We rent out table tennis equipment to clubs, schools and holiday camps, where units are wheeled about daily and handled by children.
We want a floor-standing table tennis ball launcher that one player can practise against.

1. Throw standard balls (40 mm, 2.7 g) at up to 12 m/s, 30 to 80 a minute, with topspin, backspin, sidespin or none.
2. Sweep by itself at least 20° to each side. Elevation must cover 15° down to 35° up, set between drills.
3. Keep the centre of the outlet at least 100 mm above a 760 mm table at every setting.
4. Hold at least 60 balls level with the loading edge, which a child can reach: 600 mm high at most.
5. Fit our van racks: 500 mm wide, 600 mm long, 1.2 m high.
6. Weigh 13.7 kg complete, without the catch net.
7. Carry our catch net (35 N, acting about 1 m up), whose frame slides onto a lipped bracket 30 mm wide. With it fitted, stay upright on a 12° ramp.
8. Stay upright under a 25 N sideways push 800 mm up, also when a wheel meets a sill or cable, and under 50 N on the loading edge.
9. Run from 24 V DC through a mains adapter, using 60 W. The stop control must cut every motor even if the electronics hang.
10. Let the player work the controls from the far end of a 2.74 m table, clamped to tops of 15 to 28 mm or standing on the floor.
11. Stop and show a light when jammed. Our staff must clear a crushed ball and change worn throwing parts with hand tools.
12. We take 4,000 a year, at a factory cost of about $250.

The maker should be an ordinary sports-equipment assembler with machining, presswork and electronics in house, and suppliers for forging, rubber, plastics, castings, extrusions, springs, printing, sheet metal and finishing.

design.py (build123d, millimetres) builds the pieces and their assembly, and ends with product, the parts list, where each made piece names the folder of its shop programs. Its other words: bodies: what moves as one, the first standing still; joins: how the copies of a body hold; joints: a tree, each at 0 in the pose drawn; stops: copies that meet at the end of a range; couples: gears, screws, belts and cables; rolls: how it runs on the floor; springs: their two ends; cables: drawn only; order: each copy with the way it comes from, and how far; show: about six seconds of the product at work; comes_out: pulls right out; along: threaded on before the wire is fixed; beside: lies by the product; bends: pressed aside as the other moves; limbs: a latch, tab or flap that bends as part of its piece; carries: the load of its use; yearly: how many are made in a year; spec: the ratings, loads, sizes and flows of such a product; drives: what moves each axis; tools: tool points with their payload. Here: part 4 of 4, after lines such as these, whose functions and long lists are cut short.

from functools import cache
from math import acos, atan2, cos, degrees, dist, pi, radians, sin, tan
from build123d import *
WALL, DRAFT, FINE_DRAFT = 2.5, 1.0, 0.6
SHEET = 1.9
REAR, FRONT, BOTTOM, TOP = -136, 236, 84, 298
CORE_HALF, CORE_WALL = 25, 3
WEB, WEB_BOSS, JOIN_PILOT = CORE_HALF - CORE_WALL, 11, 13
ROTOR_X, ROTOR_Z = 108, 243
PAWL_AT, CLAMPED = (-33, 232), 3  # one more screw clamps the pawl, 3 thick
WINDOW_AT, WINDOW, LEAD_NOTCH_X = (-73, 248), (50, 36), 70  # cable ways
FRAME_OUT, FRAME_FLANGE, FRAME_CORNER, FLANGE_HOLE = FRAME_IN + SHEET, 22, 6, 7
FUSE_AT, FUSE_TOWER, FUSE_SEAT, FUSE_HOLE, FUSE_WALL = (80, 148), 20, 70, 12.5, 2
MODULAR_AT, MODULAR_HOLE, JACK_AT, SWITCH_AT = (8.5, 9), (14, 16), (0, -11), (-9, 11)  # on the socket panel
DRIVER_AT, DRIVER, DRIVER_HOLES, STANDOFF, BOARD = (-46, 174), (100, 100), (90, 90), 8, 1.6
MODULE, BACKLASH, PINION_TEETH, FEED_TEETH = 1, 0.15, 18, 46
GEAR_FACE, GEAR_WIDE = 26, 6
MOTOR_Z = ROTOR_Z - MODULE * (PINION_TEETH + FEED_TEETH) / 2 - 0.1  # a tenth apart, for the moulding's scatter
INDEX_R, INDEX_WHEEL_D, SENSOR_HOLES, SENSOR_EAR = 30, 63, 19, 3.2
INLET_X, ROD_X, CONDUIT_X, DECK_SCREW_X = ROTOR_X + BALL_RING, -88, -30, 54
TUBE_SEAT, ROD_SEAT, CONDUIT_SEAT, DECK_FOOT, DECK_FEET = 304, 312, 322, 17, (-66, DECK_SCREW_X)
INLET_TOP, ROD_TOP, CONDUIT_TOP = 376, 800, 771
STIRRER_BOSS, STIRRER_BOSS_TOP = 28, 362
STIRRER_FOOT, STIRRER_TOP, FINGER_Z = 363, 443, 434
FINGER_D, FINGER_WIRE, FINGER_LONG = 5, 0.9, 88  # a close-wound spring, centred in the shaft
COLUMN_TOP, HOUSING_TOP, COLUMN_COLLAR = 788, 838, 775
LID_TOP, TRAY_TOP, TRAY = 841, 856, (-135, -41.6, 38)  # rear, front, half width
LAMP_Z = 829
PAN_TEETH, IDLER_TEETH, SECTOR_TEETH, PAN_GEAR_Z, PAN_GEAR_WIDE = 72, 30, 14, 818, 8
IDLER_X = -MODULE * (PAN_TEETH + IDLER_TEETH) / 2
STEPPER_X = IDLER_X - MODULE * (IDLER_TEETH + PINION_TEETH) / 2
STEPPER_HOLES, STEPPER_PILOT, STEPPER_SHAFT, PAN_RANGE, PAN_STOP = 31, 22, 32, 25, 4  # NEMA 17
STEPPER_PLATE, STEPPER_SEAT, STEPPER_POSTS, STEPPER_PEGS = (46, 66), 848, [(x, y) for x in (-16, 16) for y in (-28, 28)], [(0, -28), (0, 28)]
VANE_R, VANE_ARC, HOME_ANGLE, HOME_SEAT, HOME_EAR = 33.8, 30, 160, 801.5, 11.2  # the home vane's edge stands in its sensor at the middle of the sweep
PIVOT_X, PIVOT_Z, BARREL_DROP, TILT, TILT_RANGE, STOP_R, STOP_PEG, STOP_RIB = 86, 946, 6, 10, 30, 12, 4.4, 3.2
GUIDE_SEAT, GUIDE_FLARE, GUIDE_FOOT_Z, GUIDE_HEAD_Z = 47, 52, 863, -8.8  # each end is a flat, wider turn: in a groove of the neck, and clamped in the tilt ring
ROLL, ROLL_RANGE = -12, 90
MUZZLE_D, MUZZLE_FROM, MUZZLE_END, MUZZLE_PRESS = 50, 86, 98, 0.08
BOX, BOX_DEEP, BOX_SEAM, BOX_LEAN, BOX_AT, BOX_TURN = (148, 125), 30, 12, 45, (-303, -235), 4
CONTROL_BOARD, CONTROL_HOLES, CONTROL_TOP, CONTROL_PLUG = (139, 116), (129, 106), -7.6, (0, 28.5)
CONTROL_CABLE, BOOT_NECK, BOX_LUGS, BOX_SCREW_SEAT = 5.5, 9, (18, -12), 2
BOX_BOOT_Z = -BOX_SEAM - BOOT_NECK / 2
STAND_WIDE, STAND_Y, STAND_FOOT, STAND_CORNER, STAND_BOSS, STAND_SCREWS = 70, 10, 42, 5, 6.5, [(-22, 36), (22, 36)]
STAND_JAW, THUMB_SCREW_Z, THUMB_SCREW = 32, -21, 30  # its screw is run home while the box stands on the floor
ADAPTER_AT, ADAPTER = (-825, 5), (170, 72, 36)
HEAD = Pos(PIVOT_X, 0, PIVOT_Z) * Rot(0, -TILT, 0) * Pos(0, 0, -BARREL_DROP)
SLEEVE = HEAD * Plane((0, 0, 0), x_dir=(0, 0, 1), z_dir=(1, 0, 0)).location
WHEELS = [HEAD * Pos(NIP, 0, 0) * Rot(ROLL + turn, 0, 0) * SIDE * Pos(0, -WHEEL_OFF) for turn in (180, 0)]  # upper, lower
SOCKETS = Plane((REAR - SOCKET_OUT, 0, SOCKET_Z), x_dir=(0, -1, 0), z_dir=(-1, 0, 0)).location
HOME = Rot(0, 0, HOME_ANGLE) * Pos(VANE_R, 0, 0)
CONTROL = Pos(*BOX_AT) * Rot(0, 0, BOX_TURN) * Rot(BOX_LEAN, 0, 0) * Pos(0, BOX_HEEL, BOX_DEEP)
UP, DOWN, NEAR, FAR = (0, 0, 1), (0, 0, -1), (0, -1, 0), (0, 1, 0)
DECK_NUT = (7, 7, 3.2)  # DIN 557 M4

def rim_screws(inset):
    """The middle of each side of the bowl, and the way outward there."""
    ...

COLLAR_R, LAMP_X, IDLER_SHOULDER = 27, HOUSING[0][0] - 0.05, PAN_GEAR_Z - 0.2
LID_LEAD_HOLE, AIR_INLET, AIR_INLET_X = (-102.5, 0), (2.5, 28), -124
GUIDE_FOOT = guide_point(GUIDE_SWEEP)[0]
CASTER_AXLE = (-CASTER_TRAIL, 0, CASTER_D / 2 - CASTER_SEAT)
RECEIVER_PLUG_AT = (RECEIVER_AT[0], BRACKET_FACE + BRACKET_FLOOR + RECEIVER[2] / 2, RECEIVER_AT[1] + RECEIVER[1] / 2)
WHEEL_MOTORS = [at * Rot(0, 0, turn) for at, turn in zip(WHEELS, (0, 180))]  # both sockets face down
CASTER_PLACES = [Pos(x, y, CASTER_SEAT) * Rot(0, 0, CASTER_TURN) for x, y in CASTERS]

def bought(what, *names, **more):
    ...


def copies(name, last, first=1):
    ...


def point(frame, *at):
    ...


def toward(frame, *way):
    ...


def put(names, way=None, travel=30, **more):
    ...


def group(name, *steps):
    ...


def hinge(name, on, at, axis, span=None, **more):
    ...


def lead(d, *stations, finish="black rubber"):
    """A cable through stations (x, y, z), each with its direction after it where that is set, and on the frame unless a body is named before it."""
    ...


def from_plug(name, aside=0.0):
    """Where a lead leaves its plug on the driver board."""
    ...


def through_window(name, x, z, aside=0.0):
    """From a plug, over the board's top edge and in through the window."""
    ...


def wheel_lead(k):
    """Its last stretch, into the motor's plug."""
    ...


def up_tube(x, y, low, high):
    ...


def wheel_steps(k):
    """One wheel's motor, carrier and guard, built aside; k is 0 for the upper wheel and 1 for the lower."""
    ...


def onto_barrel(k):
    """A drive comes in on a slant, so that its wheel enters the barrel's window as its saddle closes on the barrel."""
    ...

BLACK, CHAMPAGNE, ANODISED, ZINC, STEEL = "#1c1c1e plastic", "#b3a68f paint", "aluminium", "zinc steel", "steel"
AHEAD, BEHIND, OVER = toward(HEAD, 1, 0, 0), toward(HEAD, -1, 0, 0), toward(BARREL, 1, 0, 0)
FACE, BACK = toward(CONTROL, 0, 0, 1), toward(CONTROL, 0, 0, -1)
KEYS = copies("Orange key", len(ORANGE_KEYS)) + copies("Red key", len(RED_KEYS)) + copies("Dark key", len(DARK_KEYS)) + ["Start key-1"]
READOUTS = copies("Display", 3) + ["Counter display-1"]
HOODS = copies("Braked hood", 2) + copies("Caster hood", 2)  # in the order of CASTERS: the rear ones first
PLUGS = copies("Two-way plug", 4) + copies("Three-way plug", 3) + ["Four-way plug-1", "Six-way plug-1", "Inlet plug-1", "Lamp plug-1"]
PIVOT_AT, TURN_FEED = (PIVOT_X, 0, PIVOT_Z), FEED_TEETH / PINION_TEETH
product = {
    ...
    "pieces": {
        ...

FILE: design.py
        **bought("knurled thumb screw M6 x 30, nylon tip", "Thumb screw", finish=BLACK, material=STEEL, grams=10, threads=[{"male": True, "d": 6, "pitch": 1, "from": [0, 0, THUMB_SCREW], "to": [0, 0, 0]}]),
        **bought("ISO4026 M3x4", "Set screw"), **bought("ISO4026 M3x6", "Finger screw"), **bought("ISO4026 M2.5x3", "Stirrer screw"),
        **bought("INSERT M4x8", "Cover insert"), **bought("INSERT M4x6", "Hatch insert"), **bought("CLINCH M5", "Mast nut"), **bought("CLINCH M6", "Stand nut"),
        **bought("square nut DIN 557 M4", "Deck nut", finish=ZINC, material=STEEL, grams=0.9, threads=[{"male": False, "d": 4, "pitch": 0.7, "from": [0, 0, 0], "to": [0, 0, DECK_NUT[2]]}]),
        **bought("ISO4032 M4", "Tube nut"), **bought("ISO4032 M6", "Pivot nut"), **bought("ISO4035 M5", "Plunger nut", finish="blackened steel"),
        **bought("ISO7089 M5", "Mast washer"), **bought("ISO7089 M6", "Pivot washer"), **bought("NYLON M6", "Friction washer"),
        **bought("wide washer 4.3 x 15 x 1", "Wheel washer", finish="stainless steel", material=STEEL, grams=1.3),
        **bought("round spacer 8 x 6.2 x 15.5", "Pivot spacer", finish="brass", material="brass C360", grams=2.7),
    },
    "bodies": {
        "frame": ["Base-1"],
        "feed": ["Feed rotor-1", "Rotor shaft-1", *copies("Cross pin", 3), "Feed gear-1", "Index wheel-1", *copies("Shaft clip", 2)],
        "feed pinion": ["Feed pinion-1", "Feed motor shaft-1"],
        "stirrer": ["Stirrer shaft-1", "Stirrer motor shaft-1", "Stirrer screw-1", "Stirring finger-1", "Finger screw-1"],
        "pan": ["Turret-1", *copies("Bearing inner ring", 2), "Near neck-1", "Far neck-1", *copies("Neck screw", 2), "Near trim-1", "Far trim-1", "Spring guide-1"],
        "idler": ["Idler-1"],
        "pan pinion": ["Pan pinion-1", "Pan motor shaft-1"],
        "tilt": ["Tilt ring-1", *copies("Pivot nut", 2), "Pivot screw-1", "Pivot washer-1", "Pivot spacer-1", "Friction washer-1", "Guide retainer-1", *copies("Retainer screw", 3)],
        "tilt lock": ["Tilt knob-1", "Knob bolt-1", "Dial-1"],
        "table clamp": ["Thumb screw-1"],
        "head": ["Barrel-1", *copies("O-ring", 2), "Roll collar-1", "Spring plunger-1", "Plunger nut-1", "Muzzle ring-1", *copies("Wheel carrier", 2), *copies("Carrier screw", 4),
                 *copies("Wheel plate", 2), *copies("Wheel plate screw", 6), *copies("Wheel motor", 2), *copies("Wheel motor screw", 4), *copies("Wheel guard", 2), *copies("Guard screw", 6),
                 *copies("Motor plug", 2)],
        **{f"{name.lower()} wheel": [f"{name} wheel-1", f"{name} tyre-1", f"Arbor-{n}", f"Wheel motor shaft-{n}", f"Set screw-{n}", f"Wheel washer-{n}", f"Wheel screw-{n}"]
           for n, name in ((1, "Upper"), (2, "Lower"))},
        **{f"caster {n}": [hood_name] for n, hood_name in enumerate(HOODS, 1)},
        **{f"caster wheels {n}": [f"Caster wheels-{n}"] for n in range(1, 5)},
    },
    "joins": [
        ["Bush-1", "Near core-1", "press"], ["Bush-2", "Far core-1", "press"], ["Cross pin-1", "Rotor shaft-1", "press"],
        *[[clip, "Rotor shaft-1", "snap"] for clip in copies("Shaft clip", 2)], ["Feed pinion-1", "Feed motor shaft-1", "press"], ["Pan pinion-1", "Pan motor shaft-1", "press"],
        *[[part, "Frame plate-1", "press"] for part in copies("Standoff", 4) + copies("Mast nut", 3)], ["Stand nut-1", "Stand-1", "press"], *[[part, "Driver board-1", "solder"] for part in PLUGS],
        ["Main switch-1", "Socket panel-1", "snap"], ["Modular socket-1", "Socket panel-1", "snap"], ["Modular plug-1", "Modular socket-1", "snap"], ["Fuse holder-1", "Far core-1", "snap"],
        # Their sockets' contact springs hold these plugs
        ["Power plug-1", "Power jack-1", "press"], ["Receiver plug-1", "Receiver-1", "press"], *[[f"Motor plug-{n}", f"Wheel motor-{n}", "press"] for n in (1, 2)],
        # The inserts are set with heat
        *[[insert, "Near cover-1", "press"] for insert in copies("Cover insert", 5)], *[[insert, "Far core-1", "press"] for insert in copies("Hatch insert", 2)],
        *[[tube_name, "Deck-1", "glue"] for tube_name in ("Column-1", "Rear rod-1", "Conduit-1")], ["Conduit cap-1", "Conduit-1", "press"],
        ["Badge-1", "Near cover-1", "glue"], ["Badge-2", "Far cover-1", "glue"], ["Hopper collar-1", "Hopper bowl-1", "glue"], ["Hopper collar-1", "Inlet tube-1", "glue"],
        ["Receiver-1", "Receiver bracket-1", "glue"], ["Jam lamp-1", "Pan housing-1", "snap"],
        ["Bearing outer ring-1", "Pan housing-1", "press"], ["Bearing outer ring-2", "Pan lid-1", "press"], *[[inner, "Turret-1", "press"] for inner in copies("Bearing inner ring", 2)],
        ["Near trim-1", "Near neck-1", "glue"], ["Far trim-1", "Far neck-1", "glue"],
        ["Knob bolt-1", "Tilt knob-1", "press"], ["Dial-1", "Tilt knob-1", "glue"], ["Muzzle ring-1", "Barrel-1", "press"],
        ["Upper tyre-1", "Upper wheel-1", "glue"], ["Lower tyre-1", "Lower wheel-1", "glue"],
        *[[part, "Control board-1", "solder"] for part in KEYS + READOUTS + ["Side plug-1"]], ["Overlay-1", "Control front-1", "glue"],
    ],
    "joints": [
        hinge("feed", "frame", (ROTOR_X, 0, ROTOR_Z), FAR),
        hinge("feed pinion", "frame", (ROTOR_X, GEAR_FACE, MOTOR_Z), FAR),
        hinge("stirrer", "frame", (ROTOR_X, 0, STIRRER_FOOT), UP),
        hinge("pan", "frame", (0, 0, PAN_GEAR_Z), UP, [-PAN_RANGE, PAN_RANGE]),
        hinge("idler", "frame", (IDLER_X, 0, PAN_GEAR_Z), UP),
        hinge("pan pinion", "frame", (STEPPER_X, 0, PAN_GEAR_Z), UP),
        # From 20 degrees down to 40 up
        hinge("tilt", "pan", PIVOT_AT, NEAR, [-TILT_RANGE, TILT_RANGE], holds_by=["Tilt ring-1", "Near neck-1"], after={"tilt lock": 180}),
        {"name": "tilt lock", "type": "screw", "on": "tilt", "moves": "tilt lock", "at": list(PIVOT_AT), "axis": list(NEAR), "pitch": 1, "range": [0, 1900], "comes_out": True},
        hinge("head", "tilt", point(HEAD, 0, 0, 0), AHEAD, [way * ROLL_RANGE - ROLL for way in (-1, 1)], holds_by=["O-ring-1", "Tilt ring-1"]),  # on greased O-rings
        hinge("upper wheel", "head", point(WHEELS[0], 0, 0, 0), toward(WHEELS[0], 0, 0, -1)),
        hinge("lower wheel", "head", point(WHEELS[1], 0, 0, 0), toward(WHEELS[1], 0, 0, -1)),
        {"name": "table clamp", "type": "screw", "on": "frame", "moves": "table clamp", "at": point(CONTROL, 0, STAND_Y, THUMB_SCREW_Z - BOX_DEEP), "axis": toward(CONTROL, 0, -1, 0),
         "pitch": 1, "range": [0, 360 * (THUMB_SCREW - 0.8)], "comes_out": True},
        *[hinge(f"caster {n}", "frame", point(at, 0, 0, 0), UP) for n, at in enumerate(CASTER_PLACES, 1)],
        *[hinge(f"caster wheels {n}", f"caster {n}", point(at, *CASTER_AXLE), toward(at, 0, 1, 0)) for n, at in enumerate(CASTER_PLACES, 1)],
    ],
    "stops": [*[{"joint": "tilt", "at": way * TILT_RANGE, "between": ["Tilt ring-1", "Near neck-1"]} for way in (-1, 1)],
              *[{"joint": "head", "at": way * ROLL_RANGE - ROLL, "between": ["Roll collar-1", "Tilt ring-1"]} for way in (-1, 1)]],
    "couples": [
        {"follows": "feed pinion", "drive": "feed", "ratio": -TURN_FEED, "between": ["Feed pinion-1", "Feed gear-1"]},
        {"follows": "idler", "drive": "pan", "ratio": -PAN_TEETH / IDLER_TEETH, "between": ["Idler-1", "Turret-1"]},
        {"follows": "pan pinion", "drive": "idler", "ratio": -IDLER_TEETH / PINION_TEETH, "between": ["Pan pinion-1", "Idler-1"]},
    ],
    "limbs": [{"name": "pawl", "of": "Pawl-1", "box": [[1, 6, -2], [27, 53, 2]], "at": [PAWL_AT[0] + 3, 0, PAWL_AT[1] + 6], "axis": list(NEAR), "range": [0, 12]}],  # bent by each ball
    "springs": [{"copy": "Spring guide-1", "from": ["pan", [GUIDE_FOOT[0], 0, GUIDE_FOOT[1]]], "to": ["tilt", point(HEAD, GUIDE_HEAD_Z, 0, 0)]}],
    "bends": [["Spring guide-1", "Barrel-1"]],
    "drives": [
        {"joint": "feed", "by": ["Feed motor-1", "Feed motor shaft-1"], "rated": 1.1, "peak": 1.4, "speed": 140},  # 93 balls a minute; its driver limits the peak, to spare balls and teeth
        {"joint": "stirrer", "by": ["Stirrer motor-1", "Stirrer motor shaft-1"], "rated": 0.15, "peak": 0.4, "speed": 300},
        {"joint": "pan", "by": ["Pan motor-1", "Pan motor shaft-1"], "rated": 0.9, "peak": 1.15, "speed": 120},
        *[{"joint": f"{name} wheel", "by": [f"Wheel motor-{n}", f"Wheel motor shaft-{n}"], "rated": 0.02, "peak": 0.08, "speed": 36000}  # 15 m/s at the rim
          for n, name in ((1, "upper"), (2, "lower"))],
    ],
    "tools": [{"on": "Muzzle ring-1", "at": point(HEAD, MUZZLE_END, 0, 0), "payload_kg": 0.0027}],
    "carries": [{"on": ["Hopper bowl-1"], "newtons": 3}, {"on": ["Net clip-1"], "newtons": 35}],
    "rolls": {"along": toward(CASTER_PLACES[0], 1, 0, 0), "wheels": [[f"caster wheels {n}", f"Caster wheels-{n}"] for n in range(1, 5)]},
    "beside": ["Control back-1", "Mains adapter-1"],
    # Rails: 24 V 7.5 A from the mains adapter, by the jack, the 3.15 A time-lag fuse and the main switch, in wire of 1 mm2; from it, on the driver board, 5 V 1 A (U1) and the motors' 24 V (relay K1).
    # Stop: the control box's start key latches, and is wired straight to K1's driver Q4; pushed off, or with its cable out, it cuts all five motors, whatever the controllers do.
    # Upper and lower wheel motors, 0.8 A each and 2.8 A stalled: Q1 and Q2 on the timer outputs of the controller U3, two cores each up the conduit, and a loose loop to the head.
    #   U3 reads a shunt under each, and after 0.3 s over 1.5 A stops wheels and feed and lights the jam lamp; each motor has its own cut-out as well.
    #   It also holds both motors together to 1.2 A, averaged over 5 s.
    # Feed gearmotor, 0.4 A: the H-bridge U2, which limits it to 0.5 A, two cores through the window. Stirrer gearmotor, 0.1 A and 0.3 A stalled: Q3, two cores into the deck.
    # Pan stepper, 1.2 A a phase, half of that at rest, 0.5 A from the rail: A1, four cores up the rear rod, with three for the home sensor and two for the jam lamp.
    # All at their peak, with 0.2 A for the 5 V rail and the relay: 7.1 A, which the fuse rides through; all at their rating: 2.8 A, which the cap on the wheels cuts to 2.4 A, or 2.5 A with the feed at its limit.
    # Index sensor: three cores under the near cover. Remote receiver: three cores up the conduit.
    # Control box: 5 V, two grounds, a serial pair and the run line in one 6-core cable, which plugs into the socket panel. No axis has a brake.
    # Every lead is finished before it is fitted: its plug passes the rod's bore or the deck's floor, and the conduit goes over the leads by its slit.
    # The control cable is 5 m long and the adapter has a mains cord; only what lies by the robot is drawn
    "cables": [
        lead(4.5, (*point(SOCKETS, *JACK_AT, 24), (-1, 0, 0)), (-200, 12, 88), (-266, 46, 36), (-320, 62, 10), (-397, 66, 3), (-460, 66, 4), (-523, 72, 14), (-568, 72, 24),
             (-600, 38, 22), (-625, -2, 15), (-665, -16, 16), (ADAPTER_AT[0] + ADAPTER[0] / 2, ADAPTER_AT[1], 16, (-1, 0, 0))),
        lead(2, (*point(SOCKETS, JACK_AT[0] - 1.5, JACK_AT[1], -14), (1, 0, 0)), (-96, 4, 104), (-20, 6, 118), (40, 8, 136), (FUSE_AT[0] - 2, WEB, FUSE_AT[1] - 1, FAR), (FUSE_AT[0] - 1.5, FUSE_SEAT - 30, FUSE_AT[1], FAR), finish="red plastic"),
        lead(2, (*point(SOCKETS, SWITCH_AT[0], SWITCH_AT[1] - 2.5, -17.1), (1, 0, 0)), (-96, 10, 128), (-20, 10, 134), (45, 8, 146), (FUSE_AT[0] + 2, WEB, FUSE_AT[1] + 2, FAR), (FUSE_AT[0] + 1.5, FUSE_SEAT - 30, FUSE_AT[1], FAR), finish="red plastic"),
        lead(2, *through_window("power", -58, 236, -2), (-64, -8, 220), (-92, 4, 155), (*point(SOCKETS, SWITCH_AT[0], SWITCH_AT[1] + 2.5, -17.1), (-1, 0, 0)), finish="red plastic"),
        lead(2, *through_window("power", -55, 238, 2), (-60, -4, 220), (-98, -1, 132), (-112, -1.5, 112), (*point(SOCKETS, JACK_AT[0] + 1.5, JACK_AT[1], -14), (-1, 0, 0))),
        lead(3.5, *through_window("control", -76, 236), (-80, -6, 220, DOWN), (-98, -8, 142), *[(*point(SOCKETS, *MODULAR_AT, z), (-1, 0, 0)) for z in (-18, -9)]),

        lead(CONTROL_CABLE, *[(*point(SOCKETS, *MODULAR_AT, z), (-1, 0, 0)) for z in (-6, 25)], (-205, -2, 108), (-251, 18, 64), (-332, 37, 32), (-390, 48, 25), (-459, 42, 12), (-525, 22, 4), (-608, 14, 4), (-660, -4, 4),
             (-712, -42, 4), (-710, -106, 4), (-660, -140, 4), (-555, -78, 20), (-490, -56, 20), (-432, -52, 52), (-369, -81, 92), (-331, -102, 122),
             *[(*point(CONTROL, 0, y, z), toward(CONTROL, 0, -1, 0)) for y, z in ((BOX[1] / 2 + 21, BOX_BOOT_Z), (BOX[1] / 2 - 5, BOX_BOOT_Z), (CONTROL_PLUG[1] + 12, CONTROL_TOP - BOARD - 3.5))]),
        lead(2.5, *through_window("lower wheel", -53, 244), (-52, -7, 262, UP), (-39, -2, 290), *up_tube(CONDUIT_X - 0.8, -1.6, CONDUIT_SEAT - 5, CONDUIT_TOP + 2), (-42, -4, 783, (-1, -0.2, 0)),
             (-62, -10, 756), (-66, -17, 732), (-50, -26, 730), (23, -40, 774), (82, -48, 809), (126, -54, 846), *wheel_lead(1)),
        lead(2.5, *through_window("upper wheel", -57, 247), (-53, 1, 264, UP), (-40, 2, 290), *up_tube(CONDUIT_X - 0.8, 1.6, CONDUIT_SEAT - 5, CONDUIT_TOP + 2), (-36, 12, 783, (-0.2, 1, 0)),
             (-18, 36, 764), (25, 42, 742), (83, 42, 735), (130, 44, 762), (147, 48, 809), (133, 54, 855), (118, 60, 900), *wheel_lead(0)),
        lead(2, *through_window("receiver", -61, 251), (-55, -3, 266, (0.4, 0, 1)), (-37, 0, 291), *up_tube(CONDUIT_X + 1.4, 0, CONDUIT_SEAT - 5, CONDUIT_TOP + 2), (-34, 3, 782, (-1, 0.5, 0)),
             (-41, 9, 765, DOWN), (-42, 13, 650), (*RECEIVER_PLUG_AT[:2], RECEIVER_PLUG_AT[2] + 21, DOWN)),
        lead(4, *through_window("pan", -89, 243), (-90, -3, 264, UP), *up_tube(ROD_X - 2.6, -0.6, ROD_SEAT - 6, ROD_TOP + 5), (-101, 0, 824), (*LID_LEAD_HOLE, HOUSING_TOP - 2, UP),
             (*LID_LEAD_HOLE, LID_TOP + 12, UP), (STEPPER_X - 24.5, 0, STEPPER_SEAT + SHEET + 34, UP)),
        lead(2.5, *through_window("home", -83, 248), (-86, 2, 268, UP), *up_tube(ROD_X + 1.6, 2.6, ROD_SEAT - 6, ROD_TOP + 4), (-78, 8, 812, (1, 0.4, 0)), (-56, 12.5, 812),
             (*point(HOME, 6.3, 0, HOME_SEAT + 9.5), toward(HOME, -1, 0, 0))),
        lead(2.5, *through_window("lamp", -78, 252), (-85, -3, 272, UP), *up_tube(ROD_X + 2.1, -2, ROD_SEAT - 6, ROD_TOP + 4), (-79, -13, 811, (1, -0.7, 0)), (-48, -15, 804.5), (-26, -19.5, 804.5), (-11, -28.5, 804.5), (8, -30.5, 806), (24, -24, 811),
             (32, -12, 817), (LAMP_X - 6.5, -2, LAMP_Z - 2, (0.6, 0.6, 0.5))),
        lead(3, from_plug("feed"), (6, -53, 172), (9, -47, 205, UP), (0, -42, 234), (-36, -39, 252), (-52, -FRAME_OUT - 1, 256, FAR), (-53, CORE_HALF + 2, 250, FAR), (-36, 44, 248), (56, 48, 246), (76, 52, 230), (84, 64, 214), (ROTOR_X - 16.5, 75, MOTOR_Z, (0.7, 0.7, 0))),
        lead(2.5, from_plug("stirrer"), (13, -54, 196), (40, -46, 262), (LEAD_NOTCH_X, -33, 286), (LEAD_NOTCH_X, -23.5, TOP - 3, UP), (LEAD_NOTCH_X + 1, -22.5, TOP + 6), (84, -14, 316),
             (ROTOR_X - 9, -5, STIRRER_BOSS_TOP - WALL - 42, (1, 0.4, 0.2))),
        lead(2.5, from_plug("index"), (14, -52, 170), (56, -36, 216), (ROTOR_X - INDEX_R - 2, -FRAME_OUT - 2.5, ROTOR_Z - 3.6, UP)),
    ],
    "order": [
        group("sockets", put("Socket panel-1"), put("Power jack-1", (-1, 0, 0)), put("Jack nut-1", (1, 0, 0)), put(["Main switch-1", "Modular socket-1"], (-1, 0, 0))),
        group("shaft", put("Rotor shaft-1"), put("Cross pin-1", (1, 0, 0))),
        group("near half", put("Near core-1"), put("Bush-1", FAR)),
        group("feed drive", put(["Feed motor-1", "Feed motor shaft-1"]), put("Motor plate-1", NEAR), put(copies("Feed motor screw", 3), NEAR), put("Feed pinion-1", NEAR)),
        group("driver", put("Driver board-1"), put(PLUGS, NEAR)),
        group("chassis", put("Frame plate-1"), put(copies("Standoff", 4), FAR), put(copies("Mast nut", 3), NEAR)),
        group("cabinet", put("Far core-1"), put([*copies("Hatch insert", 2), "Fuse holder-1"], FAR, 45), put(["Bush-2", *copies("Nut bar", 4), "Deck nut-1", "Pawl-1"], NEAR, 50),
              put("@sockets", NEAR, 50), put("Feed rotor-1", NEAR, 40),
              put("@shaft", NEAR, 80), put("@near half", NEAR, 60), put(copies("Core screw", 8), FAR, 40), put("Cross pin-2", (1, 0, 0)), put("Feed gear-1", FAR), put("Shaft clip-1", UP, 15),
              put("@feed drive", FAR), put(copies("Motor plate screw", 3), FAR), put("@chassis", NEAR, 60), put(copies("Frame screw", 5), NEAR),
              put("Index sensor-1", NEAR), put(copies("Index sensor screw", 2), NEAR),
              put("Cross pin-3", (1, 0, 0)), put("Index wheel-1", NEAR), put("Shaft clip-2", UP, 15), put("@driver", NEAR), put(copies("Board screw", 4), NEAR)),
        group("carriage", put("Base-1"), put("@cabinet", UP), put(copies("Base screw", 4), DOWN),
              *[put([f"Caster stem-{n}", hood_name, f"Caster wheels-{n}"], DOWN) for n, hood_name in enumerate(HOODS, 1)]),
        group("deck", put("Deck-1"), put(["Stirrer motor-1", "Stirrer motor shaft-1"], DOWN, 90), put(copies("Stirrer motor screw", 2), UP), put("Stirrer shaft-1", UP), put("Stirrer screw-1", (1, 0, 0), 10)),
        group("hopper", put("Hopper bowl-1"), put("Hopper collar-1", DOWN), put("Inlet tube-1", DOWN), put("Hopper rim-1", UP),
              *[put(f"Rim screw-{n}", way, 15) for n, (at, way) in enumerate(rim_screws(0), 1)]),
        group("bracket", put("Receiver bracket-1"), put("Receiver-1", FAR)),
        group("lid", put("Pan lid-1"), put(["Bearing outer ring-2", "Bearing inner ring-2"], DOWN)),
        group("pan drive", put(["Pan motor-1", "Pan motor shaft-1"]), put("Stepper plate-1", DOWN), put(copies("Pan motor screw", 4), DOWN), put("Pan pinion-1", DOWN)),
        group("pan unit", put("Pan housing-1"), put(["Bearing outer ring-1", "Bearing inner ring-1"], UP, 60), put("Home sensor-1", UP, 50), put("Home sensor screw-1", UP, 50),
              put("Jam lamp-1", (1, 0, 0)), put("Turret-1", UP, 60), put("Idler-1", UP), put("@lid", UP, 70), put(copies("Lid screw", 4), DOWN, 60),
              put("@pan drive", UP, 70), put(copies("Stepper plate screw", 4), UP, 70), put("Motor cover-1", UP, 60), put(copies("Motor cover screw", 2), DOWN, 60)),
        *wheel_steps(0), *wheel_steps(1),
        group("barrel", put("Barrel-1"), put(copies("O-ring", 2), AHEAD, 100)),
        group("head", put("Tilt ring-1"), put(copies("Pivot nut", 2), BEHIND), put("@barrel", BEHIND, 120), put("Roll collar-1", AHEAD, 80), put("Spring plunger-1", OVER), put("Plunger nut-1", OVER),
              put("Muzzle ring-1", AHEAD), *onto_barrel(0), *onto_barrel(1), put("Spring guide-1", BEHIND),
              put("Guide retainer-1", path=[toward(SLEEVE, 0, 0, -2.3), toward(SLEEVE, 70, 0, 0)]), put(copies("Retainer screw", 3), BEHIND, 8)),
        group("knob", put("Tilt knob-1"), put("Knob bolt-1", NEAR, 50), put("Dial-1", NEAR)),
        group("near cover", put("Near cover-1"), put(copies("Cover insert", 5), FAR)),
        group("control board", put("Control board-1"), put(KEYS + READOUTS, FACE), put("Side plug-1", BACK)),
        group("control back", put("Control back-1"), put("Cable boot-1", FACE)),
        group("stand", put("Stand-1"), put("Stand nut-1", toward(CONTROL, 0, 1, 0), 10)),
        group("control box", put("Control front-1"), put("Overlay-1", FACE), put("@control board", BACK), put("@control back", BACK), put(copies("Control screw", 4), BACK),
              put("@stand", BACK), put(copies("Stand screw", 2), BACK), put("Thumb screw-1", toward(CONTROL, 0, -1, 0))),
        put("@carriage"), put("@deck", UP, 40), put("Deck screw-1", UP, 60), put(copies("Mast washer", 3), FAR), put(copies("Mast bolt", 3), FAR, 70),
        put("@hopper", UP, 120), put("Tube nut-2", DOWN, 20), put("Tube screw-2", FAR), put("Stirring finger-1", path=[[FINGER_LONG / 2 + 6, 0, 0], [0, 0, 110]]), put("Finger screw-1", UP, 110),
        put(["Column-1", "Rear rod-1", "Conduit-1"], UP, 50),
        put("Net clip-1", UP, 200), put(copies("Clip screw", 2), (1, 0, 0)), put("Conduit cap-1", UP), put("@bracket", FAR), put("Bracket screw-1", FAR), put("Receiver plug-1", UP),
        put("@pan unit", UP), put("Tube nut-1", DOWN), put("Tube screw-1", FAR),
        put("@head", UP, 60), put("Near neck-1", NEAR, 70), put("Far neck-1", FAR, 70), put(copies("Neck screw", 2), FAR, 50),
        put("Pivot spacer-1", FAR, 40), put("Pivot washer-1", FAR), put("Pivot screw-1", FAR, 40), put("Friction washer-1", NEAR), put("@knob", NEAR, 40), put("Near trim-1", NEAR), put("Far trim-1", FAR),
        *[put(f"Motor plug-{n}", toward(at, 0, 1, 0), 14) for n, at in enumerate(WHEEL_MOTORS, 1)],
        put("@near cover", NEAR, 50), put("Far cover-1", FAR, 70), put(copies("Cover screw", 5), FAR, 100), put("Hatch-1", FAR, 50), put(copies("Hatch screw", 2), FAR, 50), put("Badge-1", NEAR), put("Badge-2", FAR),
        put("@control box", UP), put("Mains adapter-1", UP), put(["Power plug-1", "Modular plug-1"], (-1, 0, 0)),
    ],
    "show": [
        {"move": {"tilt lock": 180}, "seconds": 0.3},
        {"move": {"tilt": 15, "head": 45}, "seconds": 0.7},
        {"move": {"tilt lock": 0, "upper wheel": 720, "lower wheel": 720}, "seconds": 0.3},
        {"move": {"pan": PAN_RANGE, "feed": 90, "stirrer": 90, "upper wheel": 2160, "lower wheel": 1800}, "seconds": 0.8},
        {"move": {"pan": -PAN_RANGE, "feed": 270, "stirrer": 260, "upper wheel": 4320, "lower wheel": 3240}, "seconds": 1.5},
        {"move": {"tilt lock": 180}, "seconds": 0.3},
        {"move": {"tilt": -15, "head": -50}, "seconds": 0.9},
        {"move": {"tilt lock": 0, "upper wheel": 5040, "lower wheel": 3960}, "seconds": 0.3},
        {"move": {"pan": 0.6 * PAN_RANGE, "feed": 360, "stirrer": 360, "upper wheel": 6480, "lower wheel": 5760}, "seconds": 0.9},
        {"move": {"pan": 0, "feed": 450, "stirrer": 450, "upper wheel": 7200, "lower wheel": 7200}, "seconds": 0.8},
    ],
    "spec": {"grams": 13700, "volts": 24, "watts": 60, "mates": [["Stepper plate-1", "NEMA 17"]],
             # It is wheeled about by its mast, and a hand leans on the hopper
             "loads": [{"on": "Pan housing-1", "newtons": 25, "way": list(FAR)}, {"on": "Hopper rim-1", "newtons": 50, "way": list(DOWN)}]},
}
